To: machine design
Subject: cable coiling and tying machine, kick-off

Makers of power cords and appliance leads still coil cut cable by hand and close each coil with a twist tie. We want to sell them a guarded machine that winds one cable at a time into a flat coil, ties it round the waist and sends it out on a discharge conveyor. An operator in front lays in each cable by hand. Their plant engineers weigh it against packers' wages, and expect motors, belts, bearings and air parts from general stockists.

What it must do:
- Take cord of 3 to 6 mm, cut from 1 to 10 m, as long as the tied bundle is under 35 mm thick (10 m of 3 mm, or 3 m of 6 mm).
- Make coils from 120 to 160 mm long, reset by hand.
- Carry a coil of up to 1 kg.
- Finish 400 coils an hour, loading included.
- Use the customers' tie: 4 mm wide with a 0.5 mm iron core, on 7.5 kg spools 80 mm wide and up to 240 mm across, with a 16 mm bore and an off-centre drive hole.
- Deliver at the right, 450 to 600 mm above the floor, into packers' trays.
- Keep running among cord scraps and tie clippings.

Limits:
- 1,500 mm wide with its conveyor, 1,100 mm deep, 1,800 mm high; 300 kg, for a hand pallet truck.
- Supply: 220 V, 50 Hz, 2.5 kW, and air at 0.6 MPa.
- The operator's hands come close to the winding at every cycle. Safety distances must follow ISO 13855, and any two-hand control ISO 13851.

We expect to build 120 a year. The aim is a production cost of 11,000 euros each. Processes and suppliers are open.

---

**Nine seconds a coil**

At 400 coils an hour I have 9 s for each, loading included. The longest winding is 10 m of 3 mm cord. Round 10 mm posts set 100 mm apart, a turn takes 2 × 100 + π × 13 = 241 mm, so there are 42 turns. That is 4.2 s at 10 rev/s and 42 s at 1 rev/s, so the winder must run at 10 rev/s close to the operator's hands. The other load cases are a snagged cable, a 1 kg coil in the grippers and a full spool that has to start quickly.

**Wind in one place, tie in another**

Tying the coil on its winding posts would save a transfer. But the winder would then stand still through every tie, and the tie's guide ring would have to reach in between turning posts. I use two stations 300 mm apart, so the next coil can be wound while the last one is tied. When the tying claw opens it reaches about 120 mm ahead of the coil's line, which leaves some 33 mm to the winding disc.

An overhead head carries the coil. Two grippers hold it beside the waist and a third takes the lead. A 125 mm air lift raises the jaw tips 51 mm above the taller post. At the tyer the coil lies in rests 15 mm deep. It can't simply be tipped out, so an air-driven clamp lifts it over to the belt. That clamp's guide rod sets the machine's height: raised, it ends 9 mm below the roof.

**A disc that can stop quickly**

A 12 mm aluminium disc, 294 mm across, weighs 2.2 kg: ½ × 2.2 × 0.147² = 0.024 kg m². Stopping it from 10 rev/s in 0.1 s takes 15 N m. In steel it would take 43 N m, more than the 36 N m peak of the drive. A 1 kW servo of 3.2 N m drives it through a 24:96 toothed belt, giving 12 N m continuous.

Mounting the motor directly below would save the belt, but would block the spindle's bore. Four air lines rise through that 16.5 mm bore to the post cylinder and the cable clip. The bore, more than the load, leads to 35 mm bearings.

The drive trips when the cable takes 4 N m, which is 90 N at the left post's 45 mm radius. Its cylinder holds with 127 N. At the top of the post's straight part, 119 mm above the disc, 90 N makes 11 N m; the miniature rail below bears 28 N m that way. With the cable nearly in line with the posts its arm is shorter and the force higher. Even 90 N puts 620 N/mm² on the post's 4.6 mm neck if its shoulder loosens, so cylinder and neck must be worked out for the peak.

The posts set from 80 to 160 mm apart, by a half-turn crank on one and slots on the other. A fixed skirt leaves 4 mm round the disc and keeps most scraps out of the spindle.

**Carrying the coil**

With 75 N at each gripper and friction of 0.2, four jaw faces hold 60 N against a 10 N coil, and toes on the jaws reach under it.

An air cylinder would be cheaper for the transfer, but once started it runs to its end. This axis moves over the operator's place, so it must be able to stop anywhere. It gets a 750 W servo and a ball screw of 20 mm lead: 3,000 rpm gives 1 m/s. The hard case is overtravel. The limit switch trips 14 mm before the buffer. Stopping in 9 mm means 56 m/s², about 450 N on the 8 kg that travels, plus the inertia of the screw and rotor. The servo gives 680 N continuous and 2,000 N peak.

Short strokes between two ends all use air, which serves the cost aim.

**Feeding, cutting and twisting the tie**

Each tie is 285 mm long: three turns of a 30 mm rubber wheel, or 0.3 s. Pulling the spool up to that speed in 0.05 s would load the tie with ½ × 7.5 kg × 19 m/s² = 71 N, more than I would trust a rubber wheel to pull. A weighted dancer arm therefore stores 287 mm while a small gearmotor turns the spool.

Shearing the core takes about 0.2 mm² × 300 N/mm² = 60 N; the knife's cylinder gives 143 N. Knife and anvil are hardened tool steel, with a bronze keeper over the knife. The grooved claw leads the tie round the coil and back through a slotted twister, turned by a second stepper. The claw weighs about 0.25 kg and takes about 0.15 N m to raise from its open position; its vane actuator gives 0.7 N m.

**A frame for 120 a year**

Slotted aluminium profile needs no welding, but a whole frame of it takes many brackets. At 120 a year a welding jig pays, so the frame is mostly 40 × 40 × 2 mm steel tube, sawn, drilled, welded and powder coated. Its rear posts also carry wiring.

Welding won't hold the positions that the mechanisms need. A 6 mm steel table is screwed in afterwards as their datum. The transfer deck overhead is screwed down through slots that let it shift 2 mm left or right, to set the head over the disc.

Covers are laser-cut and folded sheet, so no press tools are needed. Most brackets are aluminium plate, milled in two set-ups. The spindle and its housing are turned steel. Motors, most cylinders, rails, bearings, toothed belts and controls are catalogue parts.

The conveyor falls at 14 degrees, from just below the table to the trays. A flat bar replaces the frame rail above it and leaves about 70 mm for the coil.

**Where the hands go**

A light curtain stands in front of the disc. Breaking it pauses the servos under torque and leaves the air on, so the clip can still shut on a cable held by hand. Above 1 rev/s the disc turns only while both start buttons are held. Two stop buttons and switches on all six doors cut power to the drives and dump the air.

**Wires and hoses**

The electrics are on the front of a backplate behind the front doors. The air unit and lower valves hang behind it, away from the mains terminals. Wiring for the hood rises inside the rear posts. The gripper hoses run up a 20 mm tube through the carriage to a free loop with room to move.

**Order of build and service**

The coated frame gets its feet and table, then the wired backplate. The spindle cartridge drops in from above, followed by its motor, belt and disc. The reel stand and the bench-built tyer come next. The deck is lowered through the open roof with its rails and carriage, the servo and head are added, and its screws are tightened once the head is set over the disc. Conveyor, controls, windows and doors follow. Spools are changed through the rear doors. Holes in the large pulley give access to the belt-tension screws.

**Check against the brief**

- Cord range: to be tested at the thick end. There are 48 mm between the open jaws' toes, which the thickest windings nearly fill, and 56 mm inside the tie ring. Tie tightness at 35 mm is also to be tested. Round 1 m of 3 mm cord, some 30 mm, the 76 mm that the twister's first turn draws in leaves much of the tie slack; this must be worked out.
- Coil length: met at 160 mm (posts 144 mm apart for one layer of 3 mm). At 120 mm it is missed for the thickest coils: with the posts at their closest, three layers of 6 mm cord at each end already make 80 + 10 + 2 × 18 = 126 mm. The posts must close to 120 − 10 − 2 × 18 = 74 mm or less. The right one is already within 3 mm of a gripper's jaw, so the left one must move in. But 6 mm further in, its collar would overlap the other gripper's jaw by 2 mm once the post is released, and jaws shut on a thin coil would hit it as they rise. Collar, release and jaws have to be worked out together.
- 1 kg coil: met on the head's grip (60 N) and lift force (373 N from its 32 mm cylinder, against less than 90 N for head and coil). The unloading clamp holds the coil by one end only, so that grip is to be tested.
- 400 an hour: to be tested with an operator, since reaching through the curtain pauses the tying too.
- Tie and spool: they fit the 6 mm grooves, 15 mm shaft and 80 mm between flanges. The drive pin is 6 mm, 17 mm off centre: does that suit your customers' spools? Clean cutting and twisting are to be tested.
- Delivery height: met, 524 mm at the belt's end as drawn, and 524 − 180 × sin 14° = 480 mm with the belt lengthened for its tunnel.
- Scraps: to be tested.
- Size: met as drawn, about 1,278 × 972 × 1,603 mm over guard, hinges and roof screws. The tunnel will add to the width: a 70 mm gap calls for 850 mm to the clamp. A tunnel that ends with the belt has its mouth 617 mm beyond the clamp and 268 mm below it, or about 670 mm away, so both must grow by some 180 mm. The limit leaves 222 mm for that, to be checked once it is drawn. In depth it leaves 1,100 − 972 = 128 mm for the ledge to come forward.
- Mass: budgeted at 230 kg; a sum of the parts with a full spool gives about 254 kg. Both are below 300 kg; to be weighed. Pallet forks 540 mm wide and 85 mm high pass between the feet (564 mm) and under the frame (100 mm), once the drain hose, down to 80 mm, is shortened.
- Supply: met on voltage and air pressure. The motor and power-supply ratings add up to about 2.2 kW before losses, so the draw is to be measured.
- Stocked spares: partly met. Motors, toothed belts, bearings and most air parts are catalogue sizes; the conveyor belt is made to length, and the two lift cylinders have long rods. Stock cylinders with a turned extension on each rod must replace those two. Would your customers accept the made-to-length belt?
- Hand safety: missed. In the 0.1 s stop a hand at 1.6 m/s travels 160 mm, and the nearer start button is 246 mm from the disc. But ISO 13855 adds 250 mm for unshrouded buttons, which makes 410 mm. At 1 rev/s the hand's way is 60 mm and the beams are 71 mm from the disc, yet the standard's floor is 100 mm. Neither stop is yet shown to cover the response of curtain, relay and drive, and the inertia of coil and fittings; both must be worked out, and the distances with them. The front corners beside the curtain and the sides ahead of the uprights are also largely open. I kept the reach short for easy loading; shrouds, side screens and a curtain at least 100 − 71 = 29 mm further out are needed before sale. The left buttons stand in the curtain's way, so they and the ledge must come forward too. How the curtain's upper bar is held out from the hood, with no gap behind it, has to be worked out, and so has the screens' way past the side shield, the braces and the curtain's leads. The head's air lift can crush a hand too, because it runs to its end once started. Its valve must stop it midway when a beam is broken or, over the disc, a start button is let go, and that stopping time has to fit the distances. The 70 mm gap over the belt lets an arm in to the unloading clamp, so the belt needs a tunnel, and must grow with it to keep the distance in ISO 13857.
- Two-hand control: partly met. ISO 13851 asks for 550 mm or shrouds against a hand and elbow. The start buttons are 620 mm apart, or 590 mm between their rims, with the stop buttons inside them; the other way round they would be only 480 mm apart. Against a hand and hip it asks for 1,100 mm above the floor, or shrouds. The bare buttons are only about 745 mm up, so their shrouds must cure this too.
- Cost: not costed; the parts list must be priced against 11,000 euros before release. The welded frame, the press-free sheet parts and air on the short strokes serve it.

One more weak spot: two lifting tail clamps stand ahead of the tyer, on the left, but no axis lays a tail in them, so they do nothing for a plain coil and must come out.

The model that follows doesn't have the closer posts, the stock lift cylinders with their rod extensions, the start buttons' shrouds, the curtain and ledge further out, the side screens, the head's stopping valve, the belt's tunnel and added length, or the shorter drain hose yet. They must all be in it, and the tail clamps out, before we release it to you.

design.py (build123d, millimetres) builds the pieces and their assembly, and ends with product, the parts list, where each made piece names the folder of its shop programs. Its other words: bodies: what moves as one, the first standing still; joins: how the copies of a body hold; joints: a tree, each at 0 in the pose drawn; stops: copies that meet at the end of a range; couples: gears, screws, belts and cables; cables: drawn only; order: each copy with the way it comes from, and how far; show: about six seconds of the product at work; carries: the load of its use; yearly: how many are made in a year; spec: the ratings, loads, sizes and flows of such a product; drives: what moves each axis; tools: tool points with their payload. Part 1 of 7:

FILE: design.py
"""Guarded cable coiling and twist-tie machine with discharge conveyor."""

import math
from collections import namedtuple
from functools import cache

from build123d import *


def grid(us, vs):
    return [(u, v) for u in us for v in vs]


def both(half, middle=0):
    return (middle - half, middle + half)


def polar(radius, angle, centre=(0, 0)):
    return (centre[0] + radius * math.cos(math.radians(angle)), centre[1] + radius * math.sin(math.radians(angle)))


def circle_of(radius, count, first=0, centre=(0, 0)):
    return [polar(radius, first + 360 * k / count, centre) for k in range(count)]


def moved(points, du, dv):
    return [(u + du, v + dv) for u, v in points]


ORIGIN = [(0, 0)]
CLEAR = {3: 3.4, 4: 4.5, 5: 5.5, 6: 6.6, 8: 9}  # ISO 273, medium
PITCH = {3: 0.5, 4: 0.7, 5: 0.8, 6: 1, 8: 1.25, 12: 1.75}
CAP_HEAD = {3: 5.5, 4: 7, 5: 8.5, 6: 10, 8: 13}  # ISO 4762
PRESS, SMALL_PRESS = 0.02, 0.005  # interference of a bearing's ring, and on an 8 mm shaft (k5)
COUNTERBORE = {3: 6, 4: 8, 5: 10, 6: 11}
DOWEL_PRESS, DOWEL_SLIP = -0.02, 0.02  # reamed holes for ISO 8734 pins, on the pin's size
NUT = {3: (5.5, 2.4), 4: (7, 3.2), 5: (8, 4.7), 8: (13, 6.8), 12: (18, 10.8)}  # ISO 4032: across flats, height

# ---- Frame: x from the middle, y from the cabinet's front, z from the floor
WIDTH, DEPTH, HEIGHT = 780, 850, 1600
TUBE, TUBE_WALL, TUBE_RADIUS = 40, 2, 3
SIDE = WIDTH / 2
INSIDE = SIDE - TUBE
POST_X = SIDE - TUBE / 2
BACK = DEPTH - TUBE
BASE_Z, BASE_HIGH = 100, 50
SILL_Z = BASE_Z + BASE_HIGH
TABLE_Z, TABLE_T, APRON_HIGH = 730, 6, 80
FRAME_Z = TABLE_Z - TABLE_T
HOOD_Z = 1220
HOOD_SILL, HOOD_LINTEL = HOOD_Z + TUBE, HEIGHT - TUBE
UPRIGHT_Y = 300
BRACE_Z, BRACE_ANGLE = 980, 40
CROSS_Y = 355
PANEL_POST_X = 280
DECK_RAIL_Y = (80, 750)
VENT = 4.5  # lets the air out of a tube while it is welded
RIVET_NUT_SIZES = {4: (6.1, 3, 11), 5: (7, 4, 12)}  # flush head: its hole, the depths at which its thread starts and ends
WIRE_HOLE, WIRE_HOLE_Z = 28, (300, 1200)
FOOT_X, FOOT_Y, FOOT_D, FOOT_HIGH = 322, 75, 80, 75
FOOT_PLATE, FOOT_PLATE_T = 80, 12
FEET, FOOT_HOLE = grid(both(FOOT_X), (FOOT_Y, DEPTH - FOOT_Y)), (INSIDE - FOOT_X, FOOT_Y - TUBE)
SHEET, THIN_SHEET = 1.5, 1.2
FLOOR_Z = BASE_Z + FOOT_PLATE_T + THIN_SHEET
FRAME_EARTH_AT = (-270, 180)  # masked when the frame is coated
PANEL_X = SIDE - TUBE_RADIUS
PANEL_FLANGE = 18
ROOF_SCREWS = grid((-300, 0, 300), (TUBE / 2, DEPTH - TUBE / 2))
HATCH_SCREW_X = (-250, 0, 250)
FAN_AT, FAN, FAN_PITCH = (170, 540), 120, 105
GLANDS = grid((480, 530, 580), (210,))
CONVEYOR_GATE = ((378, 790), 530)
GATE_Y, GATE_BAR_T = CROSS_Y + TUBE / 2, 6  # over the belt a flat bar stands for the table rail, and leaves a hank 70 mm

# ---- Doors and windows
DOOR_GAP, DOOR_HIGH, DOOR_DEEP, DOOR_T = 2, 490, 18, 1.2
DOOR_WIDE = INSIDE - 2 * DOOR_GAP
HINGE_X, HINGE_OUT = INSIDE - DOOR_GAP / 2, 6
HINGE, HINGE_PITCH, HINGE_Z = 54, 30, (76, 408)  # heights from the door's lower edge
DOOR_Z, GUARD_DOOR_Z = SILL_Z + DOOR_GAP, HOOD_Z - DOOR_GAP - DOOR_HIGH
HANDLE_AT, HANDLE, HANDLE_HOLE, HANDLE_CROWN = (49, 242), (46, 112), (36, 100), 7
CATCH_X, CATCH_Y, CATCH_PITCH = 45, 29, 30
DOOR_WINDOW = ((100, 295), (55, 455))
SIDE_WINDOW = ((460, 785), (775, 1175))
WINDOW_RADIUS, PANE_T, PANE_LAP = 45, 4, 22

# ---- Table and what the operator uses
LEDGE, TABLE_END_X, TABLE_END_Y, TABLE_BACK = 110, 40, 350, 830
TABLE_SCREWS = grid((-POST_X, POST_X), (70,)) + [(-320, CROSS_Y), (-60, CROSS_Y)]
TABLE_REAR_SCREWS = grid((-300, 0), (BACK + 10,))
STRIP_X, STRIP_WIDE, STRIP_T = (-345, 215), 22, 1
BUTTON_Y, STOP_X, START_X, BUTTON_HOLE = -70, 240, 310, 22.3  # the start buttons' rims are 590 apart, out of reach of one hand and its elbow
BOX_X, BOX_DEEP, BOX_HIGH, BOX_TAB = (219, 356), 100, 72, 24
BOX_SCREWS = grid((BOX_X[0] - 14, BOX_X[1] + 14), (FRAME_Z - 14,))
BOTH_BOXES_SCREWS = [(side * x, z) for side in (-1, 1) for x, z in BOX_SCREWS]
SHIELD_X, SHIELD_Y, SHIELD_HIGH, SHIELD_T = (273, 440), (86, 260), 208, 4
SHIELD_SCREWS, SHIELD_SLOT = grid((312,), (101, 245)), 95
SCREEN_AT, SCREEN, SCREEN_HOLE, SCREEN_GLASS = (62, 1395), (207, 150), (192, 138), (174, 102)
SELECTOR_AT, GROMMET_AT = (244, 1348), (206, 1290)
CURTAIN_X, CURTAIN, CURTAIN_CAP, CURTAIN_Z = (-334, 208), 36, 10, 1215
CURTAIN_BRACKET_X, CURTAIN_BRACKET, BRACKET_T, CURTAIN_SCREW_OUT = (-265, 160), (31, 41), 2, 28
LEDGE_HOLE, LEDGE_HOLE_D, APRON_HOLE, APRON_HOLE_D = (178, -55), 18, (85, 690), 16
CURTAIN_PLUG_AT, CURTAIN_PLUG_SLOPE, CURTAIN_PLUG_LONG = (*LEDGE_HOLE, 695), 30, 50
APRON_HOLES, TABLE_WIRE_HOLE_D = [APRON_HOLE, *grid(both(sum(BOX_X) / 2), APRON_HOLE[1:])], 30

# ---- Winding unit: origin on the spindle's axis, on the table's face
LINE_X, WIND_Y, TIE_Y = -25, 200, 500
SKIRT_D, SKIRT_HIGH, SKIRT_T, SKIRT_RIM, SKIRT_FLANGE_D = 322, 60, 2, 10, 352
SKIRT_SCREWS = circle_of(169, 4)
DISC_D, DISC_T, DISC_Z = 294, 12, 63
DISC_SLOTS = [((x, -77), (x, -128)) for x in both(12)]
DISC_SCREWS = [polar(35, a) for a in (60, 120, 240, 300)]
SPINDLE_BEARING = (35, 72, 17)  # 6207
SPINDLE_JOURNAL, SPINDLE_RELIEF = SPINDLE_BEARING[0] + 0.01, SPINDLE_BEARING[0] - 0.6  # k5 at the two seats
UPPER_SEAT, LOWER_SEAT = SPINDLE_BEARING[1] - 0.005, SPINDLE_BEARING[1] + 0.015  # K7 locates, H7 lets the lower bearing float
HOUSING_D, HOUSING_FLANGE_D, HOUSING_TOP, HOUSING_END = 92, 140, 14, -170
HOUSING_SCREWS, HOUSING_END_SCREWS = circle_of(58, 6), circle_of(41, 4, 45)
FLOAT = 0.3  # each way, between the housing's shoulder and the motor plate
UPPER_BEARING_Z, LOWER_BEARING_Z = HOUSING_TOP - SPINDLE_BEARING[2], HOUSING_END + FLOAT
SPINDLE_RELIEF_Z = (LOWER_BEARING_Z + SPINDLE_BEARING[2] + 3, UPPER_BEARING_Z - 3)
HUB_D, HUB_T, SPIGOT_D, SHOULDER_D, SLEEVE_D = 88, 15, 30, 44, (45, 36)
PULLEY_SEAT_D, SPINDLE_END, SPINDLE_BORE = 30, -230, 16.5
KEY, KEY_Z = (8, 7, 28), -192  # DIN 6885
MOTOR_PLATE_X, MOTOR_PLATE_WIDE, MOTOR_PLATE_T, WIND_MOTOR_X = (-90, 241), 100, 12, 191.4  # the centres of a 700 belt
WIND_TAKE_UP, KEY_HOLE_D = (-3, 7), 14  # the plate slides 3 to tighten the belt, and 7 to let it over the flanges
WIND_TEETH, WIND_BELT, WIND_BELT_Z = (24, 96), 25, -201  # HTD 5M
FLAG_Z, FLAG_T, FLAG_RADIUS = -218, 2, 50
TONGUE_SLOT, TONGUE_SLOT_Z = (5, 2.5), (SPINDLE_END - 5, FLAG_Z + FLAG_T + 1)  # clocks the home flag
UNION_LONG, UNION_PINS, UNION_PLAY = 55, grid((0,), both(13)), 1
UNION_NIPPLES, UNION_NIPPLE = grid(both(3), both(3)), (3, 8)  # barbs for four 4 mm hoses
STAY_T, STAY_WIDE, STAY_SCREWS = 3, 50, grid(both(15), (HOUSING_END - MOTOR_PLATE_T / 2,))
SERVO, SERVO_PILOT, SERVO_SHAFT, SERVO_SCREWS = 80, 70, 19, circle_of(45, 4, 45)
SERVO_SHAFT_LONG, SERVO_KEY = 35, (6, 2.5, 25)  # DIN 6885: wide, proud, long
SENSOR_LONG, SENSOR_GAP = 70, 1

# ---- On the disc: origin on its axis, on its face
POST_D, POST_HIGH, POST_TAPER, POST_STUD, POST_ROOT = 10, 96, 30, 11, 4.6
POST_COLLAR_D, POST_COLLAR_Z = 18, (32, 35)  # the first turn lies on it, above the toes of the waist jaws
LEFT_POST_X, RIGHT_POST_X, POST_SPACING, RELEASE = -45, 55, (80, 160), 5  # released, the left post stays 8 mm clear of the waist jaws
POST_CYLINDER_X, POST_CYLINDER_SCREWS = -71, grid((-90, -108), both(14))
MINI_RAIL_X, MINI_RAIL_SCREWS, MINI_BLOCK_X, MINI_HIGH = (-70, -15), grid((-62, -22), (0,)), -43.5, 14  # MGW12C: it bears 70 N m across the rail and 28 along it
MINI_RAIL, MINI_BLOCK = (24, 8.5), (46, 40)
MINI_BLOCK_SCREWS = grid(both(7.5, MINI_BLOCK_X), both(14))
HOLDER_X, HOLDER_HIGH, HOLDER_WIDE, HOLDER_RIB, HOLDER_FOOT = (-67, -31), 41, MINI_BLOCK[1], 12, MINI_HIGH + 7
CRANK_THROW, CRANK_WIDE, CRANK_TOP, CRANK_SEAT, CRANK_WASHER_T = 16, 16, 53, 46, 0.7  # turned half round, it sets the left post out for long hanks
CRANK_AT = (LEFT_POST_X - CRANK_THROW, 0)
BAR_X, BAR_Y, BAR_Z, BAR_FOOT_X = (3, 94), (-18, -8), (16, 42), (45, 86)
BAR_SCREWS, BAR_SLOT_Z, SETTER_HIGH = grid((54, 77), (-13,)), (23, 35), 45
SETTER_SCREWS = grid((RIGHT_POST_X - 25, RIGHT_POST_X - 9), BAR_SLOT_Z)
CLIP_AT, CLIP_ANGLE_X, CLIP_ANGLE_T, CLIP_ANGLE_HIGH = (108, 0), (88, 131), 5, 67
CORD_REST_Z, CORD_REST_T = 78, 1.5  # stops the cable in the clip 3 mm above the lead jaws' tips
FENCE_X, FENCE_Y, FENCE_HIGH, FENCE_T, FENCE_SCREWS = (-45, 8), 42, 34, 2, grid((-35, -2), (56,))

# ---- Pneumatic units, by their catalogue sizes
AirCylinder = namedtuple("AirCylinder", "bore stroke side length rod pitch screw")
POST_CYLINDER = AirCylinder(20, RELEASE, 36, 56, 10, 0, 3)
KNIFE_CYLINDER = AirCylinder(20, 10, 34, 36, 8, 24, 4)
LIFT_CYLINDER = AirCylinder(32, 125, 45, 170, 12, 34, 5)
UNLOADER_CYLINDER = AirCylinder(20, 200, 36, 240, 10, 25.5, 5)
PISTON = 8
Gripper = namedtuple("Gripper", "bore thick wide long guide finger reach stroke mount mount_screw holes jaw_screw ports")
BIG_GRIPPER = Gripper(20, 33, 52, 62, 12, 12, 24, 20, 36, 6, (6, 20), 4, "+Y")
SMALL_GRIPPER = Gripper(16, 24, 31, 42, 8, 8, 15, 5, 22, 4, (5, 12), 3, "-Y")
JAW_T, LEAD_JAW_T = 3, 6
AIR = 0.6  # MPa

# ---- Tail fixture: origin under the middle of its cylinder, on the table
TAIL_AT, TAIL_BODY, TAIL_STROKE = (-237, 324), (112, 48, 106), 50
TAIL_BASE_T, TAIL_BASE_BACK, TAIL_BASE_SCREWS = 14, 80, grid(both(40), (66,))
TAIL_BODY_SCREWS, TAIL_ROD_X = grid(both(48), both(16)), 36
TAIL_PLATE_Z, TAIL_BAR_Z, TAIL_BAR_X, TAIL_BAR_Y = 129, (141, 153), (-50, 126), (-14, 26)
TAIL_BAR_SCREWS, TAIL_CLAMP_X, TAIL_CLAMP_Z, CLAMP_PLATE_T = grid((-12, 44), (0,)), (-34, 110), 172, 5
CLAMP_PLATE_SCREWS, CLAMP_PORT_X = grid(both(9), (sum(TAIL_BAR_Z) / 2,)), 7

# ---- Tyer: origin under the hank's waist, on the table; outlines are (y, z)
HANK_Z = 165
PLATFORM_X, PLATFORM_Y, PLATFORM_Z = (-150, 14), (0, 190), (60, 70)
PILLAR_D, PILLARS = 20, [(-135, 20), (-135, 175), (-50, 175), (-60, 11)]
PILLAR_THREAD = 16
TIE_LINE_Y = 36
RING_AT, RING_R, GROOVE_DEEP, GROOVE_WIDE, CHEEK_T = (4, HANK_Z), 32, 4, 6, 5
CLAW_PIVOT, CLAW_SWING, CLAW_SHAFT = (-20, 75), 40, 6
CLAW_SCREWS = [(-20, 108), (-38, HANK_Z), (0, 213)]
MOUTH_AT, MOUTH_R = (14, 178), 24  # the groove opens 2 mm outside the rising tie, 3 mm over the twister
TIE_LONG = 285  # from the anvil through the twister, round the groove and through the twister again; each end stands 30 out of the neck
CLAW_LIP = [(3, 129), (9, 132.6)]  # laps over the guide's funnel
CLAW_TOP = [(-8, 110, 3), (3, 120, 2), *CLAW_LIP, (CLAW_LIP[1][0], MOUTH_AT[1]), (46, MOUTH_AT[1], 2), (46, 200, 15), (20, 230, 6), (-20, 230, 12), (-47, 195, 12), (-47, 140, 12), (-32, 110, 6)]
CLAW_PIN_D, CLAW_PIN_LONG, CLAW_PIN_STUD = 10, 17, 6
CLAW_HUB_D, CLAW_HUB_T, CLAW_HUB_SCREWS = 22, 8, circle_of(7.8, 4, 45, CLAW_PIVOT)[:2]
CLAW_PINS = [polar(27, 90 + angle, polar(side * (12 + CLAW_PIN_D / 2), angle, CLAW_PIVOT)) for side, angle in ((1, 0), (-1, CLAW_SWING))]
REST = [(28, 148, 3), (28, 160, 1.5), (24, 160, 1.5), (10, 145, 12), (-10, 145, 12), (-24, 160, 1.5), (-28, 160, 1.5), (-28, 148, 3), (-12, 132, 8)]
REST_T, REST_SCREWS = 3, grid((12,), (91, 107))
GUIDE_STEP, FUNNEL_SLOPE = 0.6, 28  # the tie's tip leaves the claw's lip 3 mm over the funnel, which runs into the guide's groove
GUIDE_Y, GUIDE_Z, GUIDE_SCREWS = (5, 29), (116, 150), grid((11, 19), (123,))
VANE_D, VANE_X, VANE_SCREWS = 46, (22, 52), circle_of(17, 3, 60, CLAW_PIVOT)
VANE_PLATE_SCREWS = grid((16, 47), (sum(PLATFORM_Z) / 2,))
WALL_X, WALL_TOP, WALL_SCREWS = (-16, -8), 136, grid((-12,), (14, 88))
WALL_RELIEF = 12  # the upper front corner is cut back, clear of the claw's lip
BACK_Y, BACK_SCREWS = (100, 110), grid((-85, -40, 4), (105,))
WALL_DOWEL, WALL_DOWELS, BACK_DOWELS = (4, 16), grid((sum(WALL_X) / 2,), (40, 62)), grid((-70, -20), (sum(BACK_Y) / 2,))
STEPPER, STEPPER_PILOT, STEPPER_PITCH, STEPPER_SHAFT = 57, 38.1, 47.14, 8  # NEMA 23
FEED_WHEEL_D, ROLLER, SPACER_D, PINCH = 30, (6, 19, 10), (10, 6.2), 0.2
ROLLER_FLANGE_D, ROLLER_GROOVE = 28, 6
FEED_AT = (TIE_LINE_Y + FEED_WHEEL_D / 2, 102)
PINCH_AT = (TIE_LINE_Y - ROLLER[1] / 2 + PINCH, FEED_AT[1])
ANVIL_Y, ANVIL_Z, ANVIL_WIDE, ANVIL_SCREWS = (30, 68), (120, 130), 20, grid((43, 63), (125,))
KNIFE_Z, KNIFE_EDGE_Y, KNIFE_HEEL_Y, KNIFE_T, KNIFE_WIDE, KNIFE_BEVEL = 134, 41, (75, 89), 4, 8, 30
KEEPER_Y, KEEPER_HIGH, KEEPER_SCREWS, KNIFE_PLAY, KNIFE_SIDE_PLAY = (46, 60), 8, grid((8,), (50, 56)), 0.05, 0.2
KNIFE_JOINT_D, KNIFE_JOINT_LONG = 11, 18
TWISTER_BEARING, TWISTER_Y, TWISTER_HOUSING_Y, TWISTER_HOUSING_D = (8, 22, 7), (26, 48, 134), 58, 38  # 608
TWISTER_HEAD_D, TWISTER_NECK_D, TWISTER_NECK = 20, 12, (3, 13)
TWISTER_SLOT, TWISTER_FLAT, TWISTER_SCREWS = (6, 14), (12, 0.5), grid(both(15), (HANK_Z,))
TWIST_TEETH, TWIST_BELT, TWIST_BELT_Y = 20, 9, 119  # HTD 3M
TWIST_CENTRES, TWIST_ANGLE, TWIST_TAKE_UP = 87, 143, (-4.5, 1.5)  # the motor slides in to let the 234 belt over the flanges, and out to tighten it
TWIST_MOTOR_AT = polar(TWIST_CENTRES, TWIST_ANGLE, (0, HANK_Z))
TWIST_COVER_T, TWIST_COVER_LAP, TWIST_COVER_DEEP = 1, 12, 28  # keeps fingers and the hank's tails out of the belt
TWIST_COVER_SCREWS, TWIST_COVER_SPACER = [(-20, 180), (-32, 189)], (4, 30, 6, 10)  # between the belt's spans
CHUTE_SCREWS, CHUTE_ANGLE, CHUTE_LONG, CHUTE_Y = grid((-4,), (148, 178)), 40, 142, (55, 235)
FRONT_CHUTE_X, FRONT_CHUTE_Y, FRONT_CHUTE_LEGS = (10, 34), (416, 552), (25, 80)  # from the machine's origin; it closes the gap behind the belt
FRONT_CHUTE_SCREWS = grid((20,), (436, 532))

# ---- Reel stand: origin as the tyer's, under the table
REEL_STAND_X, REEL_STAND_T, REEL_STAND_Y = -60, 6, (30, 200)
REEL_STAND_SCREWS = grid((-90, -115), (50, 180))
REEL_AT, REEL_D, REEL_WIDE, REEL_SHAFT, REEL_FLANGE_T = (130, -335), 280, 80, 15, 5
REEL_SHAFT_X, REEL_SOCKET, REEL_UNIT_SCREWS = (-123, 62), (8.1, 22), circle_of(22, 4, 0, REEL_AT)
PAYOUT_X, PAYOUT_SCREWS = -136, circle_of(35, 4, 45, REEL_AT)
DRIVE_COLLAR_D, COLLAR_BORE, COLLAR_T, DRIVE_PIN, DRIVE_PIN_AT = 50, REEL_SHAFT + 0.03, 12, (6, 100), (-17, 0)  # the pin passes through the spool's drive hole into the far flange
IDLER_AT, DANCER_PIVOT, DANCER_WIDE, DANCER_T = (100, -25), (170, -130), 16, 6
DANCER_LONG, DANCER_SWING = 125, 70  # its loop gives 287 mm, one tie, while the reel gets up speed
DANCER_WEIGHT_D = 76  # with it the arm pulls 1.4 N on each strand, against 1 N of drag at a roller
DANCER_LOW, DANCER_HIGH = 180 + DANCER_SWING / 2, 180 - DANCER_SWING / 2
DANCER_AT = polar(DANCER_LONG, DANCER_LOW, DANCER_PIVOT)
DANCER_SENSOR_AT = polar(70, DANCER_LOW - 3, DANCER_PIVOT)  # the reel pays out until the arm is down again
DANCER_STOPS = [polar((DANCER_WIDE + CAP_HEAD[5]) / 2, angle + turn, polar(50, angle, DANCER_PIVOT)) for angle, turn in ((DANCER_LOW, 90), (DANCER_HIGH, -90))]

# ---- Transfer: origin over the tyer's, on the hood deck
DECK_T, DECK_X, DECK_Y = 10, 345, (60, 770)
DECK_Z = HOOD_SILL + DECK_T
DECK_SCREW_X = (-320, 60, 320)
DECK_SHIFT = 2  # each way in its slots, to set the head over the disc on the welded frame
TRAVEL = TIE_Y - WIND_Y
RAIL_X, RAIL_Y, RAIL_PITCH, RAIL_HIGH = (-175, -55), (-415, 105), 60, 28  # HGR15
RAIL_SCREW_Y = [RAIL_Y[0] + 20 + RAIL_PITCH * k for k in range(9)]
DATUM_X, DATUM_HIGH = (LINE_X + RAIL_X[0] - 13.5, LINE_X + RAIL_X[0] - 7.5), 2  # the left rail lies against this milled shoulder
BLOCKS, BLOCK_SCREWS = grid(RAIL_X, both(52)), grid(both(13), both(13))  # HGH15CA
CARRIAGE_X, CARRIAGE_Y, CARRIAGE_T = (-200, 30), (-85, 100), 12
CARRIAGE_Z = RAIL_HIGH + CARRIAGE_T
NOTCH_WIDE, NOTCH_Y = 70, (CARRIAGE_Y[0] + 16, CARRIAGE_Y[1] - 16)  # 20 mm of overtravel to each buffer
CARRIAGE_CORNER = (2, 85)  # cut away, so that on its rear buffer the carriage is 5 mm short of the rodless cylinder's end cap
SCREW_X, SCREW_Z, SCREW_D, SCREW_LEAD = sum(RAIL_X) / 2, 62, 16, 20
RISER_HIGH, RISER_LONG, BUFFER_Z, BUFFER_LONG = SCREW_Z - 25, 25, 30, 8  # BK12 and BF12
RISER_Y = (CARRIAGE_Y[0] - TRAVEL - 12 - RISER_LONG / 2, CARRIAGE_Y[1] + 12 + RISER_LONG / 2)
RISER_SCREWS = grid(both(23), (0,))
NUT_BRACKET, NUT_BRACKET_SCREWS, NUT_SCREWS = (60, 36, 46), grid(both(24), both(10)), circle_of(19, 4, 45)
SCREW_END_Y, TRANSFER_PLATE_Y = 172, (205, 217)
TRANSFER_PLATE_SCREWS = grid(both(35, SCREW_X), (sum(TRANSFER_PLATE_Y) / 2,))
LIMIT_SENSORS = grid((-138,), (NOTCH_Y[0] - TRAVEL - 6, NOTCH_Y[1] - TRAVEL - 4, NOTCH_Y[1] + 6))  # the outer two trip 14 mm before the buffers, and the servo stops in 9
GUIDE_ROD_D, GUIDE_RODS, GUIDE_ROD_LONG = 12, grid((0,), both(55)), 295
BUSH_SCREWS, HOSE_AT = circle_of(16, 4, 45), (-22, 84)  # LMF12L
HOSE_TUBE_D, HOSE_TUBE_WALL, HOSE_TUBE_LONG, HOSE_EXIT_D, HOSE_EXIT_Z, HOSE_EAR = 20, 1.5, 270, 14, (24, 44), 16

# ---- Head: origin over the hank's waist, under the gripper bar
HEAD_Z, HEAD_T, HEAD_X, HEAD_Y = 1070, 10, (-122, 120), 68
WAIST_X, LEAD_X, LEAD_DROP, JAW_TIP_Z = 33, 105, 10, 868
MANIFOLD_Y, MANIFOLD_LONG, MANIFOLD_SCREWS = (8, 34), 104, grid((0,), (14, 28))  # the claw rises as it swings, and passes 4 mm under it

# ---- Unloader: origin on the hood deck, over its clamp
UNLOADER_X, UNLOADER_TRAVERSE, UNLOADER_LIFT, UNLOADER_CLAMP = 190, (-140, 60), (-100, 100), (-22, 53)  # at the bottom the pad is 1 mm under the rests; the clamp opens 76
RODLESS_Y, RODLESS_HIGH, SLIDER_LONG = 135, 42, 80
RODLESS_X = (UNLOADER_TRAVERSE[0] - SLIDER_LONG / 2, UNLOADER_TRAVERSE[1] + SLIDER_LONG / 2)
RODLESS_SCREWS = grid((RODLESS_X[0] - 15, RODLESS_X[1] + 15), both(16, RODLESS_Y))
SLIDER_SCREWS, OUTRIGGER_T = grid(both(25), both(17, RODLESS_Y)), 10
UNLOADER_ROD_AT, UNLOADER_GUIDE_AT, UNLOADER_GUIDE_LONG = (0, -35), (0, 52), 375
HANGER_Z, HANGER_T, HANGER_SCREWS = -162, 8, grid((-15, 12), (24,))
SLIDE_X, SLIDE_Y, SLIDE_LONG = (-28, 22), (-22, 36), 74
SLIDE_BOSS_D, SLIDE_RECESS_Z = 22, HANGER_Z - 49  # the foot rises into the body
SLIDE_FOOT_Z, STEM_T, STEM_SCREWS = HANGER_Z - 111, 5, grid((28,), (HANGER_Z - 35, HANGER_Z - 60))
PAD_X, PAD_Y, PAD_T, PAD_LEAD_IN = (-44, 3), (-30, 18), 12, 3
PAD_Z = SLIDE_FOOT_Z + UNLOADER_CLAMP[0] - 1
PAD_SCREWS = grid((-10, 8), (PAD_Z - PAD_T / 2,))

# ---- Conveyor: origin on the drive roller's axis, on the near side; x runs down the belt
CONVEYOR_AT, CONVEYOR_SLOPE, CONVEYOR_LONG, CONVEYOR_WIDE = (830, 394, 484), 14, 740, 374
DRUM_D, BELT_T, BELT_WIDE, DRUM_BEARING = 76, 2, 330, (15, 32, 9)  # 6002
BEAM, BEAM_SHORT = (20, 80), 20
END_PLATE_X, END_PLATE_T, END_SCREWS = (-125, 30), 12, grid((-92, -48), both(20))
JACK_X, JACK_LONG, JACK_SCREWS, JACK_Z = -150, 25, grid((-162.5,), both(10)), both(26)
BED_SCREWS, BED_T = grid((-560, -440, -300), (20,)), 2
FENCE_RAIL_SCREWS = grid((-485, -255), (20,))
LEG_PLATE_X, LEG_PLATE_T, LEG_PLATE_SCREWS = (440, 500), 10, grid(both(15, -371), both(20))
PROFILE, STAND_Z, STAND_END, STAND_LEG_X, STAND_CROSS_X, STAND_FOOT = 40, 145, 778, 742, 640, 60
STAND_Y = (CONVEYOR_AT[1] + PROFILE / 2, CONVEYOR_AT[1] + CONVEYOR_WIDE - PROFILE / 2)
STAND_PLATE_T, STAND_PLATE_SCREWS = 6, grid((460, 540, 620, 700), (BASE_Z + BASE_HIGH / 2,))
LEG_FOOT_SCREWS, ARM_SCREWS = grid(both(15, sum(LEG_PLATE_X) / 2), (STAND_Z,)), grid((540, 595), (STAND_Z,))
BELT_MOTOR_AT, BELT_MOTOR_TURN, BELT_TEETH, BELT_DRIVE_Y = (682, 319), 48, 28, -33
BELT_MOTOR_SCREWS = circle_of(52, 4, BELT_MOTOR_TURN + 45, BELT_MOTOR_AT)
GUARD_Y, GUARD_ANGLE = 328, 46
GUARD_OUTLINE = [(622, 224), (666, 224), polar(315, GUARD_ANGLE, (666, 224)), (885, 500), (855, 533), (803, 533), (771, 519), (622, 326)]
GUARD_TAB, GUARD_TAB_RUNS, GUARD_TAB_SCREW = (24, 22, 32), (28, 145), 14  # wide, foot, leg; from the lower end of the guard's upper side
CONTROL_X, CONTROL_Z, CONTROLLER_AT = (523, 612), (168, 327), (575, 253)
TERMINAL_COVER_X, TERMINAL_COVER_Z, TERMINAL_COVER_SPACER = (526, 609), (185, 322), (4, 60, 8, 10)  # over the controller's mains terminals
TERMINAL_COVER_SCREWS, COVER_GLANDS = grid(CONTROLLER_AT[:1], both(57, CONTROLLER_AT[1])), grid((552, 590), CONTROLLER_AT[1:])
ARM_T = 10

# ---- Backplate: (x, z) on its faces. The electrics are in front of it, the air behind
BACKPLATE_Y, BACKPLATE_T, BACKPLATE_X, BACKPLATE_Z = CROSS_Y - TUBE / 2, 2, 340, (160, 636)
BACKPLATE_SCREWS = grid(both(PANEL_POST_X), (175, 622))
SERVO_DRIVES, STEPPER_DRIVES = grid((-215, -130), (262,)), grid((-55, -5), (262,))
SERVO_DRIVE, STEPPER_DRIVE = (70, 170, 170), (34, 118, 76)  # wide, high, deep
DIN_RAILS, DIN_RAIL_LONG = [(235, 500), (-232, 500), (125, 275)], 200  # EN 60715, 35 x 7.5
DIN_RAIL_SCREWS = grid(both(92), (0,))
DUCT_AT, DUCT_LONG, DUCT_SCREWS = (0, 412), 560, grid(both(200), (0,))
VALVES_AT, VALVE_SCREWS = (-20, 490), grid(both(66), (0,))
BOARD_AT, BOARD, BOARD_T, BOARD_SCREWS, BOARD_OVER, BOARD_PLUG_Y = (278, 275), (100, 70), 1.6, grid(both(45), both(30)), 10, 22
AIR_UNIT_AT, AIR_UNIT_SCREWS = (170, 300), grid(both(26), (55,))
DRAIN_AT, DRAIN_HOLE = (AIR_UNIT_AT[0], 430), 13  # the filter's hose leaves through a grommet in the floor
HOOD_VALVES_AT, HOOD_BOARD_AT, HOOD_RAIL_AT = (200, 340), (200, 220), (200, 140)  # on the deck


# ======== Features. A point on a plane across an axis gives the other two coordinates, in the order x, y, z.

AXES = {"X": Vector(1, 0, 0), "Y": Vector(0, 1, 0), "Z": Vector(0, 0, 1)}
CUT = Mode.SUBTRACT


def spot(point, axis, level):
    u, v = point
    return Vector({"X": (level, u, v), "Y": (u, level, v), "Z": (u, v, level)}[axis])


def across(axis, level):
    return {"X": Plane.YZ.offset(level), "Y": Plane.XZ.offset(-level), "Z": Plane.XY.offset(level)}[axis]


def way_of(way):
    return AXES[way[1]] * (1 if way[0] == "+" else -1) if isinstance(way, str) else Vector(way)


def seats(points, way, level):
    """Places on a face, each with its z along the way."""
    return [Plane(spot(p, way[1], level), z_dir=way_of(way)).location for p in points]


def facing(at, x, z):
    return Plane(at, x_dir=way_of(x), z_dir=way_of(z)).location


def pull(sketch, axis, start, end, mode):
    extrude(sketch.sketch, amount=abs(end - start), dir=AXES[axis] * math.copysign(1, end - start), mode=mode)


def block(x, y, z, mode=Mode.ADD):
    with Locations((min(x), min(y), min(z))):
        Box(*(abs(b - a) for a, b in (x, y, z)), align=Align.MIN, mode=mode)


def plate(us, vs, axis, start, end, radius=0, mode=Mode.ADD):
    with BuildSketch(across(axis, start)) as sketch:
        with Locations((sum(us) / 2, sum(vs) / 2)):
            Rectangle(abs(us[1] - us[0]), abs(vs[1] - vs[0]))
        if radius:
            fillet(sketch.vertices(), radius)
    pull(sketch, axis, start, end, mode)


def prism(outline, axis, start, end, mode=Mode.ADD):
    """An extruded outline; a corner's third number is its radius."""
    with BuildSketch(across(axis, start)) as sketch:
        Polygon(*(corner[:2] for corner in outline), align=None)
        for corner in outline:
            if len(corner) > 2:
                fillet(sketch.vertices().sort_by_distance((*corner[:2], 0))[0], corner[2])
    pull(sketch, axis, start, end, mode)


def rounds(d, points, axis, start, end, mode=Mode.ADD):
    with BuildSketch(across(axis, start)) as sketch:
        with Locations(*points):
            Circle(d / 2)
    pull(sketch, axis, start, end, mode)


def holes(d, points, axis, start, end):
    rounds(d, points, axis, start, end, CUT)


def hexagon(flats, start, end, mode=Mode.ADD):
    with BuildSketch(across("Z", start)) as sketch:
        RegularPolygon(flats / 2, 6, major_radius=False)
    pull(sketch, "Z", start, end, mode)


def slots(width, lines, axis, start, end):
    with BuildSketch(across(axis, start)) as sketch:
        for a, b in lines:
            SlotCenterPoint((Vector(a) + Vector(b)) / 2, b, width)
    pull(sketch, axis, start, end, CUT)


def turned(profile, places=(Pos(),), mode=Mode.ADD):
    """A profile of (diameter, z), revolved about the z of each place."""
    with BuildPart() as shape:
        with BuildSketch(Plane.XZ):
            Polygon(*((d / 2, z) for d, z in profile), align=None)
        revolve(axis=Axis.Z)
    add([place * shape.part for place in places], mode=mode)


def blind(d, places, depth):
    """Blind tapped holes: the thread, three pitches more of the tap drill, and its point."""
    core, drilled = d - PITCH[d], depth + 3 * PITCH[d]
    turned([(0, 0), (d, 0), (d, -depth), (core, -depth), (core, -drilled), (0, -drilled - 0.3 * core)], places, CUT)


def countersunk(d, places, depth):
    head = 2.24 * d
    turned([(0, 0), (head, 0), (CLEAR[d], (CLEAR[d] - head) / 2), (CLEAR[d], -depth), (0, -depth)], places, CUT)


def counterbored(d, points, axis, face, seat, end):
    holes(COUNTERBORE[d], points, axis, face, seat)
    holes(CLEAR[d], points, axis, seat, end)


def flange(a, b, out, up, leg, t, angle=90):
    """Folds a straight leg onto the edge a-b of a sheet's outer face, at an inside radius of one thickness."""
    a, b, out, centre = Vector(a), Vector(b), way_of(out), (0, 2 * t)
    with BuildSketch(Plane(a, x_dir=out, z_dir=out.cross(way_of(up)))) as sketch:
        with BuildLine():
            outer, inner = (CenterArc(centre, r, -90, angle) for r in (2 * t, t))
            run = Vector(polar(leg, angle))
            Polyline(outer @ 1, outer @ 1 + run, inner @ 1 + run, inner @ 1)
            Line(outer @ 0, inner @ 0)
        make_face()
    extrude(sketch.sketch, amount=(b - a).length, dir=(b - a).normalized())


def tray(outline, axis, face, up, depths, t):
    """A sheet whose flat has this outline, with a flange of the given depth on each edge."""
    prism(outline, axis, face, face + t * way_of(up).dot(AXES[axis]))
    corners = [spot(p, axis, face) for p in outline]
    middle = sum(corners, Vector()) / len(corners)
    for a, b, depth in zip(corners, corners[1:] + corners[:1], depths):
        if depth:
            out = (b - a).cross(AXES[axis]).normalized()
            flange(a, b, out * math.copysign(1, out.dot(a - middle)), up, depth - 2 * t, t)


def pan(us, vs, axis, face, up, depth, t):
    """A rectangular tray by its outside sizes."""
    (u0, u1), (v0, v1) = ((min(s) + 2 * t, max(s) - 2 * t) for s in (us, vs))
    tray([(u0, v0), (u1, v0), (u1, v1), (u0, v1)], axis, face, up, [depth] * 4, t)


def threads(d, points, axis, start, end, male=False, pitch=None):
    """Threads of a piece, as the parts list names them."""
    return [{"male": male, "d": d, "pitch": pitch or PITCH[d], "from": tuple(spot(p, axis, start)), "to": tuple(spot(p, axis, end))} for p in points]


def threaded(listed):
    """Draws the listed threads of a bought part."""
    for thread in listed:
        a, b = Vector(thread["from"]), Vector(thread["to"])
        with Locations(Plane((a + b) / 2, z_dir=b - a)):
            Cylinder(thread["d"] / 2, (b - a).length, mode=Mode.ADD if thread["male"] else CUT)


def tube(axis, span, us, vs):
    plate(us, vs, axis, *span, TUBE_RADIUS)
    plate((us[0] + TUBE_WALL, us[1] - TUBE_WALL), (vs[0] + TUBE_WALL, vs[1] - TUBE_WALL), axis, *span, TUBE_RADIUS - TUBE_WALL, CUT)


def wall_holes(d, points, way, face):
    """Holes through the one wall of a tube that faces this way."""
    holes(d, points, way[1], face, face - TUBE_RADIUS * way_of(way).dot(AXES[way[1]]))


def rivet_nut_holes(points, way, face, d=5):
    hole = RIVET_NUT_SIZES[d][0]
    turned([(0, 0), (hole + 1, 0), (hole, -0.5), (hole, -TUBE_RADIUS), (0, -TUBE_RADIUS)], seats(points, way, face), CUT)


def ring(outside, inside, start, end, axis="Z", at=(0, 0)):
    with BuildPart() as piece:
        rounds(outside, [at], axis, start, end)
        holes(inside, [at], axis, start, end)
    return piece.part


def wrapped(a, ra, b, rb, axis, start, end, mode=Mode.ADD):
    """Two circles and their common tangents, extruded."""
    heading = math.degrees(math.atan2(b[1] - a[1], b[0] - a[0]))
    wrap = math.degrees(math.acos((ra - rb) / math.dist(a, b)))
    with BuildSketch(across(axis, start)) as sketch:
        with BuildLine():
            first = ThreePointArc(polar(ra, heading + wrap, a), polar(ra, heading + 180, a), polar(ra, heading - wrap, a))
            second = ThreePointArc(polar(rb, heading - wrap, b), polar(rb, heading, b), polar(rb, heading + wrap, b))
            Line(first @ 1, second @ 0)
            Line(second @ 1, first @ 0)
        make_face()
    pull(sketch, axis, start, end, mode)


def belt_round(a, da, b, db, t, axis, start, end):
    """An endless band of thickness t that lies on two wheels."""
    with BuildPart() as band:
        wrapped(a, da / 2 + t, b, db / 2 + t, axis, start, end)
        wrapped(a, da / 2, b, db / 2, axis, start, end, CUT)
    return band.part


# ======== Standard parts


@cache
def make_fastener(name):
    """A screw or nut by its standard and size."""
    standard, size = name.split(" M")
    d, *rest = map(float, size.split("x"))
    with BuildPart() as piece:
        if standard in ("ISO4032", "ISO4035", "ISO10511"):
            flats, high = NUT[d]
            hexagon(flats, 0, d / 2 if standard == "ISO4035" else high)
            if standard == "ISO10511":
                rounds(0.94 * flats, ORIGIN, "Z", high, 1.25 * d)
            holes(d, ORIGIN, "Z", 0, 2 * d)
        else:
            head = {"ISO4762": [(CAP_HEAD[d], 0), (CAP_HEAD[d], 0.9 * d), (0.9 * CAP_HEAD[d], d)],
                    "ISO7380": [(1.9 * d, 0), (1.9 * d, 0.08 * d), (1.5 * d, 0.38 * d), (0.85 * d, 0.55 * d)],
                    "ISO10642": [(d, -0.62 * d), (2.24 * d, 0)], "ISO4026": []}[standard]
            top = head[-1][1] if head else 0
            turned([(0, -rest[0]), (0.8 * d, -rest[0]), (d, 0.1 * d - rest[0]), *([] if standard == "ISO10642" else [(d, 0)]), *head, (0, top)])
            hexagon({"ISO4762": 0.8, "ISO4026": 0.5}.get(standard, 0.62) * d, top, top - 0.4 * d, CUT)
    return piece.part


RIVET_NUT_THREADS = {d: threads(d, ORIGIN, "Z", -start, -end) for d, (_, start, end) in RIVET_NUT_SIZES.items()}


def rivet_nut(d):
    hole, start, end = RIVET_NUT_SIZES[d]
    with BuildPart() as piece:
        turned([(CLEAR[d], 0), (hole + 1, 0), (hole, -0.5), (hole, -end), (d, -end), (d, -start), (CLEAR[d], -start)])
    return piece.part


@cache
def make_rivet_nut():
    return rivet_nut(5)


@cache
def make_cover_rivet_nut():
    return rivet_nut(4)


make_bed_rivet_nut, make_backplate_rivet_nut = make_rivet_nut, make_cover_rivet_nut


def grommet(hole, t):
    """For a hole in a wall of thickness t, whose face is z = 0."""
    with BuildPart() as piece:
        turned([(hole - 4, -t - 2), (hole + 1.5, -t - 2), (hole + 1.5, -t), (hole, -t), (hole, 0), (hole + 4, 0), (hole + 3, 2), (hole - 4, 2)])
    return piece.part


def race_d(size):
    return size[0] + 0.32 * (size[1] - size[0])


def bearing_ring(seat, race, wide):
    """Its seat is chamfered to clear the fillet at a shoulder."""
    edge = seat + math.copysign(0.8, race - seat)
    with BuildPart() as piece:
        turned([(race, 0), (edge, 0), (seat, 0.4), (seat, wide - 0.4), (edge, wide), (race, wide)])
    return piece.part


def inner_ring(size):
    return bearing_ring(size[0], race_d(size), size[2])


def outer_ring(size):
    return bearing_ring(size[1], race_d(size) + 0.6, size[2])


def tip_d(teeth, pitch):
    return teeth * pitch / math.pi - 0.24 * pitch


def pulley(teeth, pitch, belt, bore, hub_d, hub_end):
    """A flanged HTD pulley about the middle of its belt, with its hub toward +z."""
    with BuildPart() as piece:
        with BuildSketch():
            Circle(tip_d(teeth, pitch) / 2)
            with PolarLocations(tip_d(teeth, pitch) / 2 - 0.1 * pitch, teeth):
                Circle(0.3 * pitch, mode=CUT)
        extrude(amount=belt / 2 + 0.5, both=True)
        for side in (-1, 1):
            rounds(tip_d(teeth, pitch) + 1.6 * pitch, ORIGIN, "Z", side * (belt / 2 + 0.5), side * (belt / 2 + 1.5))
        rounds(hub_d, ORIGIN, "Z", belt / 2, hub_end)
        holes(bore, ORIGIN, "Z", -belt, hub_end)
    return piece.part


def fittings(points, way, face, long=12):
    """Push-in fittings of a pneumatic part."""
    turned([(0, 0), (9, 0), (9, long - 3), (6, long - 3), (6, long - 2), (9, long - 2), (9, long), (0, long)], seats(points, way, face))


def corner_holes(size):
    return grid(both(size.pitch / 2), both(size.pitch / 2))


def cylinder_body(size, listed=()):
    """A compact cylinder behind z = 0, its ports toward +x, with grooves for the reed switches."""
    with BuildPart() as piece:
        plate(both(size.side / 2), both(size.side / 2), "Z", 0, -size.length, 3)
        for side in (-1, 1):
            block(both(2), (side * size.side / 2, side * (size.side / 2 - 2.5)), (0, -size.length), CUT)
        holes(size.bore, ORIGIN, "Z", -PISTON, -2 * PISTON - size.stroke)
        holes(size.rod + 0.1, ORIGIN, "Z", 0, -PISTON)
        fittings([(0, -8), (0, 8 - size.length)], "+X", size.side / 2)
        threaded(listed)
    return piece.part


def cylinder_rod(size, out, end, listed):
    """Piston and rod, run out by so much, the rod's shoulder at z = end."""
    top = out - PISTON - size.stroke
    with BuildPart() as piece:
        turned([(0, top - PISTON), (size.bore - 0.1, top - PISTON), (size.bore - 0.1, top), (size.rod, top), (size.rod, end), (0, end)])
        threaded(listed)
    return piece.part


def gripper_threads(size):
    return threads(size.mount_screw, grid((0,), both(size.mount / 2)), "Z", 0, 2.2 * size.mount_screw) + threads(5, [(CLAMP_PORT_X, 0)], "Z", 0, 6)


def finger_holes(size):
    """In the open gripper, on the finger at +y."""
    return [(size.stroke + size.finger / 2, size.long + size.guide + z) for z in size.holes]


def finger_threads(size):
    return threads(size.jaw_screw, finger_holes(size), "X", *both(size.finger / 2))


@cache
def gripper_body(size):
    """A parallel gripper that stands on z = 0 and opens along y."""
    top, half = size.long + size.guide, size.stroke + size.finger
    with BuildPart() as piece:
        plate(both(size.thick / 2), both(size.wide / 2), "Z", 0, size.long, 1.5)
        block(both(size.finger / 2 + 4), both(half + 3), (size.long, top))
        block(both(size.finger / 2 + 0.05), both(half), (size.long + 1, top), CUT)
        for side in (-1, 1):
            holes(size.jaw_screw, grid(both(size.thick * 0.3), (size.long - 10,)), "Y", side * size.wide / 2, side * (size.wide / 2 - 6))
        holes(3.04, ORIGIN, "Z", size.long - 6.05, size.long + 1)
        fittings([(0, 0.2 * size.long), (0, 0.55 * size.long)], size.ports, way_of(size.ports).Y * size.wide / 2, 8)
        threaded(gripper_threads(size))
    return piece.part


@cache
def gripper_finger(size):
    """A finger with the rack that keeps it in step with its mate."""
    root, outer = size.long + 1, size.stroke + size.finger
    with BuildPart() as piece:
        block(both(size.finger / 2), (size.stroke, outer), (root + 3.2, size.long + size.guide + size.reach))
        block((pinion_d(size) / 2 + 0.1, size.finger / 2), (-2, outer), (root + 0.05, root + 3))
        block((pinion_d(size) / 2 + 0.1, size.finger / 2), (size.stroke, outer), (root + 3, root + 3.2))
        threaded(finger_threads(size))
    return piece.part


def pinion_d(size):
    return size.finger / 2


@cache
def gripper_pinion(size):
    with BuildPart() as piece:
        rounds(pinion_d(size), ORIGIN, "Z", size.long + 1.05, size.long + 4)
        rounds(3, ORIGIN, "Z", size.long - 6, size.long + 1.05)
    return piece.part


def jaw(size, t, tip, gap, toe):
    """A flat jaw in the coordinates of its open gripper; shut, it leaves the gap from the middle."""
    y, root = size.stroke, size.long + size.guide + 1
    knee, back = root + size.reach + 3, y + size.finger
    face = [(y + gap, knee + gap), (y + gap, tip - 12, 2), (y + gap - toe, tip - 5, 1)] if toe else []
    with BuildPart() as piece:
        prism([(y + 0.3, root), (back, root), (back, knee - 6), (back + gap, knee + gap - 2, 3), (back + gap - 3, tip, 3), (y + gap - toe, tip, 1), *face[::-1], (y + 0.3, knee)], "X", -t / 2, t / 2)
        holes(CLEAR[size.jaw_screw], finger_holes(size), "X", -t / 2, t / 2)
    return piece.part


def motor_shaft(d, end, flat=0.5):
    """A motor's shaft with its flat toward +x."""
    with BuildPart() as piece:
        turned([(0, -20), (d, -20), (d, end - 0.5), (d - 1, end), (0, end)])
        block((d / 2 - flat, d), both(d), (4, end), CUT)
    return piece.part


def servo_case(long):
    with BuildPart() as piece:
        plate(both(SERVO / 2), both(SERVO / 2), "Z", 0, -long + 28, 4)
        for x, y in grid((-1, 1), (-1, 1)):
            block((25 * x, 41 * x), (25 * y, 41 * y), (-10, -long), CUT)
        rounds(72, ORIGIN, "Z", -long + 28, -long)
        rounds(SERVO_PILOT, ORIGIN, "Z", 0, 3)
        for z in (38, 14):
            block(both(10), (30, 52), both(9, z - long))
        holes(CLEAR[6], SERVO_SCREWS, "Z", 0, -10)
        holes(SERVO_SHAFT + 0.1, ORIGIN, "Z", 3, -20.1)
    return piece.part


def stepper_holes(at=(0, 0)):
    return grid(both(STEPPER_PITCH / 2, at[0]), both(STEPPER_PITCH / 2, at[1]))


def stepper_case(long, hole=5):
    with BuildPart() as piece:
        plate(both(STEPPER / 2), both(STEPPER / 2), "Z", 0, -long, 3)
        for x, y in grid((-1, 1), (-1, 1)):
            block((19.5 * x, 29 * x), (19.5 * y, 29 * y), (-5, -long), CUT)
        for z in (-12, 12 - long):
            for side in (-1, 1):
                block(both(20), (28 * side, 29 * side), both(0.5, z), CUT)
        rounds(STEPPER_PILOT, ORIGIN, "Z", 0, 1.6)
        holes(hole, stepper_holes(), "Z", 0, -5)
        holes(STEPPER_SHAFT + 0.1, ORIGIN, "Z", 1.6, -20.1)
    return piece.part


def gearmotor_case(side, head, long, shaft, listed=()):
    with BuildPart() as piece:
        plate(both(side / 2), both(side / 2), "Z", 0, -head, 6)
        turned([(0, -head), (side - 2, -head), (side - 2, 6 - long), (side - 14, -long), (0, -long)])
        holes(shaft + 0.1, ORIGIN, "Z", 0, -20.1)
        threaded(listed)
    return piece.part


def hex_spacer(d, flats, long, stud, deep):
    with BuildPart() as piece:
        hexagon(flats, 0, long)
        threaded(spacer_threads(d, long, stud, deep))
    return piece.part


def spacer_threads(d, long, stud, deep):
    return threads(d, ORIGIN, "Z", 0, -stud, male=True) + threads(d, ORIGIN, "Z", long, long - deep)


def dowel(d, long):
    with BuildPart() as piece:
        turned([(0, 0), (d - 0.4, 0), (d, 0.7), (d, long - 0.7), (d - 0.4, long), (0, long)])
    return piece.part


# ======== Frame. Uprights and rails are drawn about the middle of the machine's width, as they stand.

HALF = TUBE / 2


def mitred_rail(long, high):
    """Along x, standing on z = 0, with its long face on y = 0."""
    tube("X", both(long / 2), (0, TUBE), (0, high))
    for side in (-1, 1):
        prism([(side * long / 2, 0), (side * long / 2, TUBE), (side * (long / 2 - TUBE), TUBE)], "Z", 0, high, CUT)
    wall_holes(VENT, [(0, high * 0.6)], "+Y", TUBE)


def hinge_holes(side, x, door_z):
    return [(side * x, door_z + z + dz) for z in HINGE_Z for dz in both(HINGE_PITCH / 2)]

FRAME_LEAF_X, DOOR_LEAF_X = HINGE_X + HINGE_PITCH / 2, HINGE_X - HINGE_PITCH / 2
CATCH_SCREWS = [(side * CATCH_X + dx, CATCH_Y) for side in (-1, 1) for dx in both(CATCH_PITCH / 2)]


@cache
def make_sill():
    with BuildPart() as piece:
        mitred_rail(WIDTH, BASE_HIGH)
        rivet_nut_holes(CATCH_SCREWS, "+Z", BASE_HIGH, d=4)
    return piece.part


@cache
def make_left_base_rail():
    with BuildPart() as piece:
        mitred_rail(DEPTH, BASE_HIGH)
    return piece.part


@cache
def make_right_base_rail():
    with BuildPart() as piece:
        mitred_rail(DEPTH, BASE_HIGH)
        rivet_nut_holes(moved(STAND_PLATE_SCREWS, -DEPTH / 2, -BASE_Z), "-Y", 0)
    return piece.part


@cache
def make_foot_plate():
    with BuildPart() as piece:
        plate((0, FOOT_PLATE), (0, FOOT_PLATE), "Z", 0, FOOT_PLATE_T)
        holes(12, [FOOT_HOLE], "Z", 0, FOOT_PLATE_T)
    return piece.part


@cache
def make_floor():
    with BuildPart() as piece:
        plate(both(INSIDE), (TUBE, BACK), "Z", -THIN_SHEET, 0)
        holes(20, FEET, "Z", -THIN_SHEET, 0)
        holes(CLEAR[5], [FRAME_EARTH_AT], "Z", -THIN_SHEET, 0)
        holes(DRAIN_HOLE, [DRAIN_AT], "Z", -THIN_SHEET, 0)
    return piece.part


def cross_rail():
    tube("X", both(INSIDE), both(HALF), (0, TUBE))
    wall_holes(VENT, [(0, HALF)], "+Y", HALF)


@cache
def make_floor_rail():
    with BuildPart() as piece:
        cross_rail()
    return piece.part


def front_leg(side):
    with BuildPart() as piece:
        tube("Z", (SILL_Z, FRAME_Z), both(HALF, side * POST_X), (0, TUBE))
        rivet_nut_holes(hinge_holes(side, FRAME_LEAF_X, DOOR_Z), "-Y", 0)
        rivet_nut_holes([(side * BOX_SCREWS[1][0], BOX_SCREWS[1][1])], "-Y", 0, d=4)
    return piece.part


@cache
def make_left_leg():
    return front_leg(-1)


@cache
def make_right_leg():
    return front_leg(1)


def rear_post(side):
    """The hood's wiring rises inside it."""
    with BuildPart() as piece:
        tube("Z", (SILL_Z, HOOD_Z), both(HALF, side * POST_X), (BACK, DEPTH))
        rivet_nut_holes(hinge_holes(side, FRAME_LEAF_X, DOOR_Z) + hinge_holes(side, FRAME_LEAF_X, GUARD_DOOR_Z), "+Y", DEPTH)
        wall_holes(WIRE_HOLE, grid((side * POST_X,), WIRE_HOLE_Z), "-Y", BACK)
    return piece.part


@cache
def make_left_rear_post():
    return rear_post(-1)


@cache
def make_right_rear_post():
    return rear_post(1)


@cache
def make_front_apron():
    with BuildPart() as piece:
        tube("X", both(INSIDE), (0, TUBE), (FRAME_Z - APRON_HIGH, FRAME_Z))
        rivet_nut_holes(grid(both(BOX_SCREWS[0][0]), BOX_SCREWS[0][1:]), "-Y", 0, d=4)
        holes(APRON_HOLE_D, APRON_HOLES, "Y", 0, TUBE)
        wall_holes(9, LOWER_BRACKET_SCREWS, "+Z", FRAME_Z)  # room for the screws' tips
    return piece.part


@cache
def make_rear_apron():
    with BuildPart() as piece:
        tube("X", both(INSIDE), (BACK, DEPTH), (FRAME_Z - APRON_HIGH, FRAME_Z))
        rivet_nut_holes(TABLE_REAR_SCREWS, "+Z", FRAME_Z)
    return piece.part


def table_rail(end):
    with BuildPart() as piece:
        tube("Y", (TUBE, end), both(HALF), (0, TUBE))
        rivet_nut_holes([(0, TABLE_SCREWS[0][1])], "+Z", TUBE)
    return piece.part


@cache
def make_table_rail():
    return table_rail(BACK)


@cache
def make_short_table_rail():
    return table_rail(GATE_Y)


@cache
def make_gate_bar():
    """The side guard is welded along it, and is its web."""
    with BuildPart() as piece:
        block(both(HALF), (GATE_Y, BACK), (-GATE_BAR_T, 0))
    return piece.part


@cache
def make_table_cross_rail():
    with BuildPart() as piece:
        cross_rail()
        rivet_nut_holes(moved(TABLE_SCREWS[2:], 0, -CROSS_Y), "+Z", TUBE)
    return piece.part


@cache
def make_panel_post():
    with BuildPart() as piece:
        tube("Z", (FLOOR_Z + TUBE, FRAME_Z - TUBE), both(HALF), both(HALF))
        rivet_nut_holes([(0, z) for x, z in BACKPLATE_SCREWS[:2]], "-Y", -HALF)
    return piece.part


def post(long):
    with BuildPart() as piece:
        tube("Z", (0, long), both(HALF), both(HALF))
        wall_holes(VENT, [(0, long - 30)], "+Y", HALF)
    return piece.part


@cache
def make_upright():
    return post(HOOD_Z - FRAME_Z)


@cache
def make_hood_post():
    return post(HOOD_LINTEL - HOOD_SILL)


BRACE_LONG = (HOOD_Z - BRACE_Z) / math.sin(math.radians(BRACE_ANGLE))


@cache
def make_brace():
    """Along x, on its long lower face."""
    slope = math.tan(math.radians(BRACE_ANGLE))
    with BuildPart() as piece:
        tube("X", (0, BRACE_LONG), both(HALF), (0, TUBE))
        prism([(0, 0), (0, TUBE), (TUBE * slope, TUBE)], "Y", -HALF, HALF, CUT)
        prism([(BRACE_LONG, 0), (BRACE_LONG, TUBE), (BRACE_LONG - TUBE / slope, TUBE)], "Y", -HALF, HALF, CUT)
        wall_holes(VENT, [(BRACE_LONG / 2, 0)], "+Z", TUBE)
    return piece.part


@cache
def make_hood_front_rail():
    with BuildPart() as piece:
        mitred_rail(WIDTH, TUBE)
    return piece.part


@cache
def make_hood_rear_rail():
    with BuildPart() as piece:
        mitred_rail(WIDTH, TUBE)
        rivet_nut_holes(CATCH_SCREWS, "-Z", 0, d=4)
        rivet_nut_holes(grid(HATCH_SCREW_X, (HALF,)), "-Y", 0, d=4)
    return piece.part


@cache
def make_hood_side_rail():
    with BuildPart() as piece:
        mitred_rail(DEPTH, TUBE)
    return piece.part


def roof_rail(hatch):
    with BuildPart() as piece:
        mitred_rail(WIDTH, TUBE)
        rivet_nut_holes(ROOF_SCREWS[::2], "+Z", TUBE, d=4)
        if hatch:
            rivet_nut_holes(grid(HATCH_SCREW_X, (HALF,)), "-Y", 0, d=4)
    return piece.part


@cache
def make_roof_front_rail():
    return roof_rail(hatch=False)


@cache
def make_roof_rear_rail():
    return roof_rail(hatch=True)


@cache
def make_deck_rail():
    with BuildPart() as piece:
        cross_rail()
        rivet_nut_holes(grid(DECK_SCREW_X, (0,)), "+Z", TUBE)
        wall_holes(10, moved(RISER_SCREWS, LINE_X + SCREW_X, TIE_Y + RISER_Y[0] - DECK_RAIL_Y[0]), "+Z", TUBE)  # room for the screws' tips
    return piece.part


# ======== Panels, doors and windows

UPPER_BRACKET_SCREWS = grid(CURTAIN_BRACKET_X, (CURTAIN_Z + CURTAIN + CURTAIN_SCREW_OUT,))
LOWER_BRACKET_SCREWS = grid(CURTAIN_BRACKET_X, (CURTAIN_SCREW_OUT,))
FAN_SCREWS = grid(both(FAN_PITCH / 2, FAN_AT[0]), both(FAN_PITCH / 2, FAN_AT[1]))
HATCH_SCREWS = grid(HATCH_SCREW_X, (HOOD_Z + HALF, HEIGHT - HALF))


def about(at, size):
    return both(size[0] / 2, at[0]), both(size[1] / 2, at[1])


def grown(window, by):
    return [(a - by, b + by) for a, b in window]


def pane_screws(window):
    us, vs = grown(window, PANE_LAP / 2)
    along = (us[0] + 26, us[1] - 26, *([sum(us) / 2] if us[1] - us[0] > 300 else []))
    return grid(us, (vs[0] + 52, sum(vs) / 2, vs[1] - 52)) + grid(along, vs)
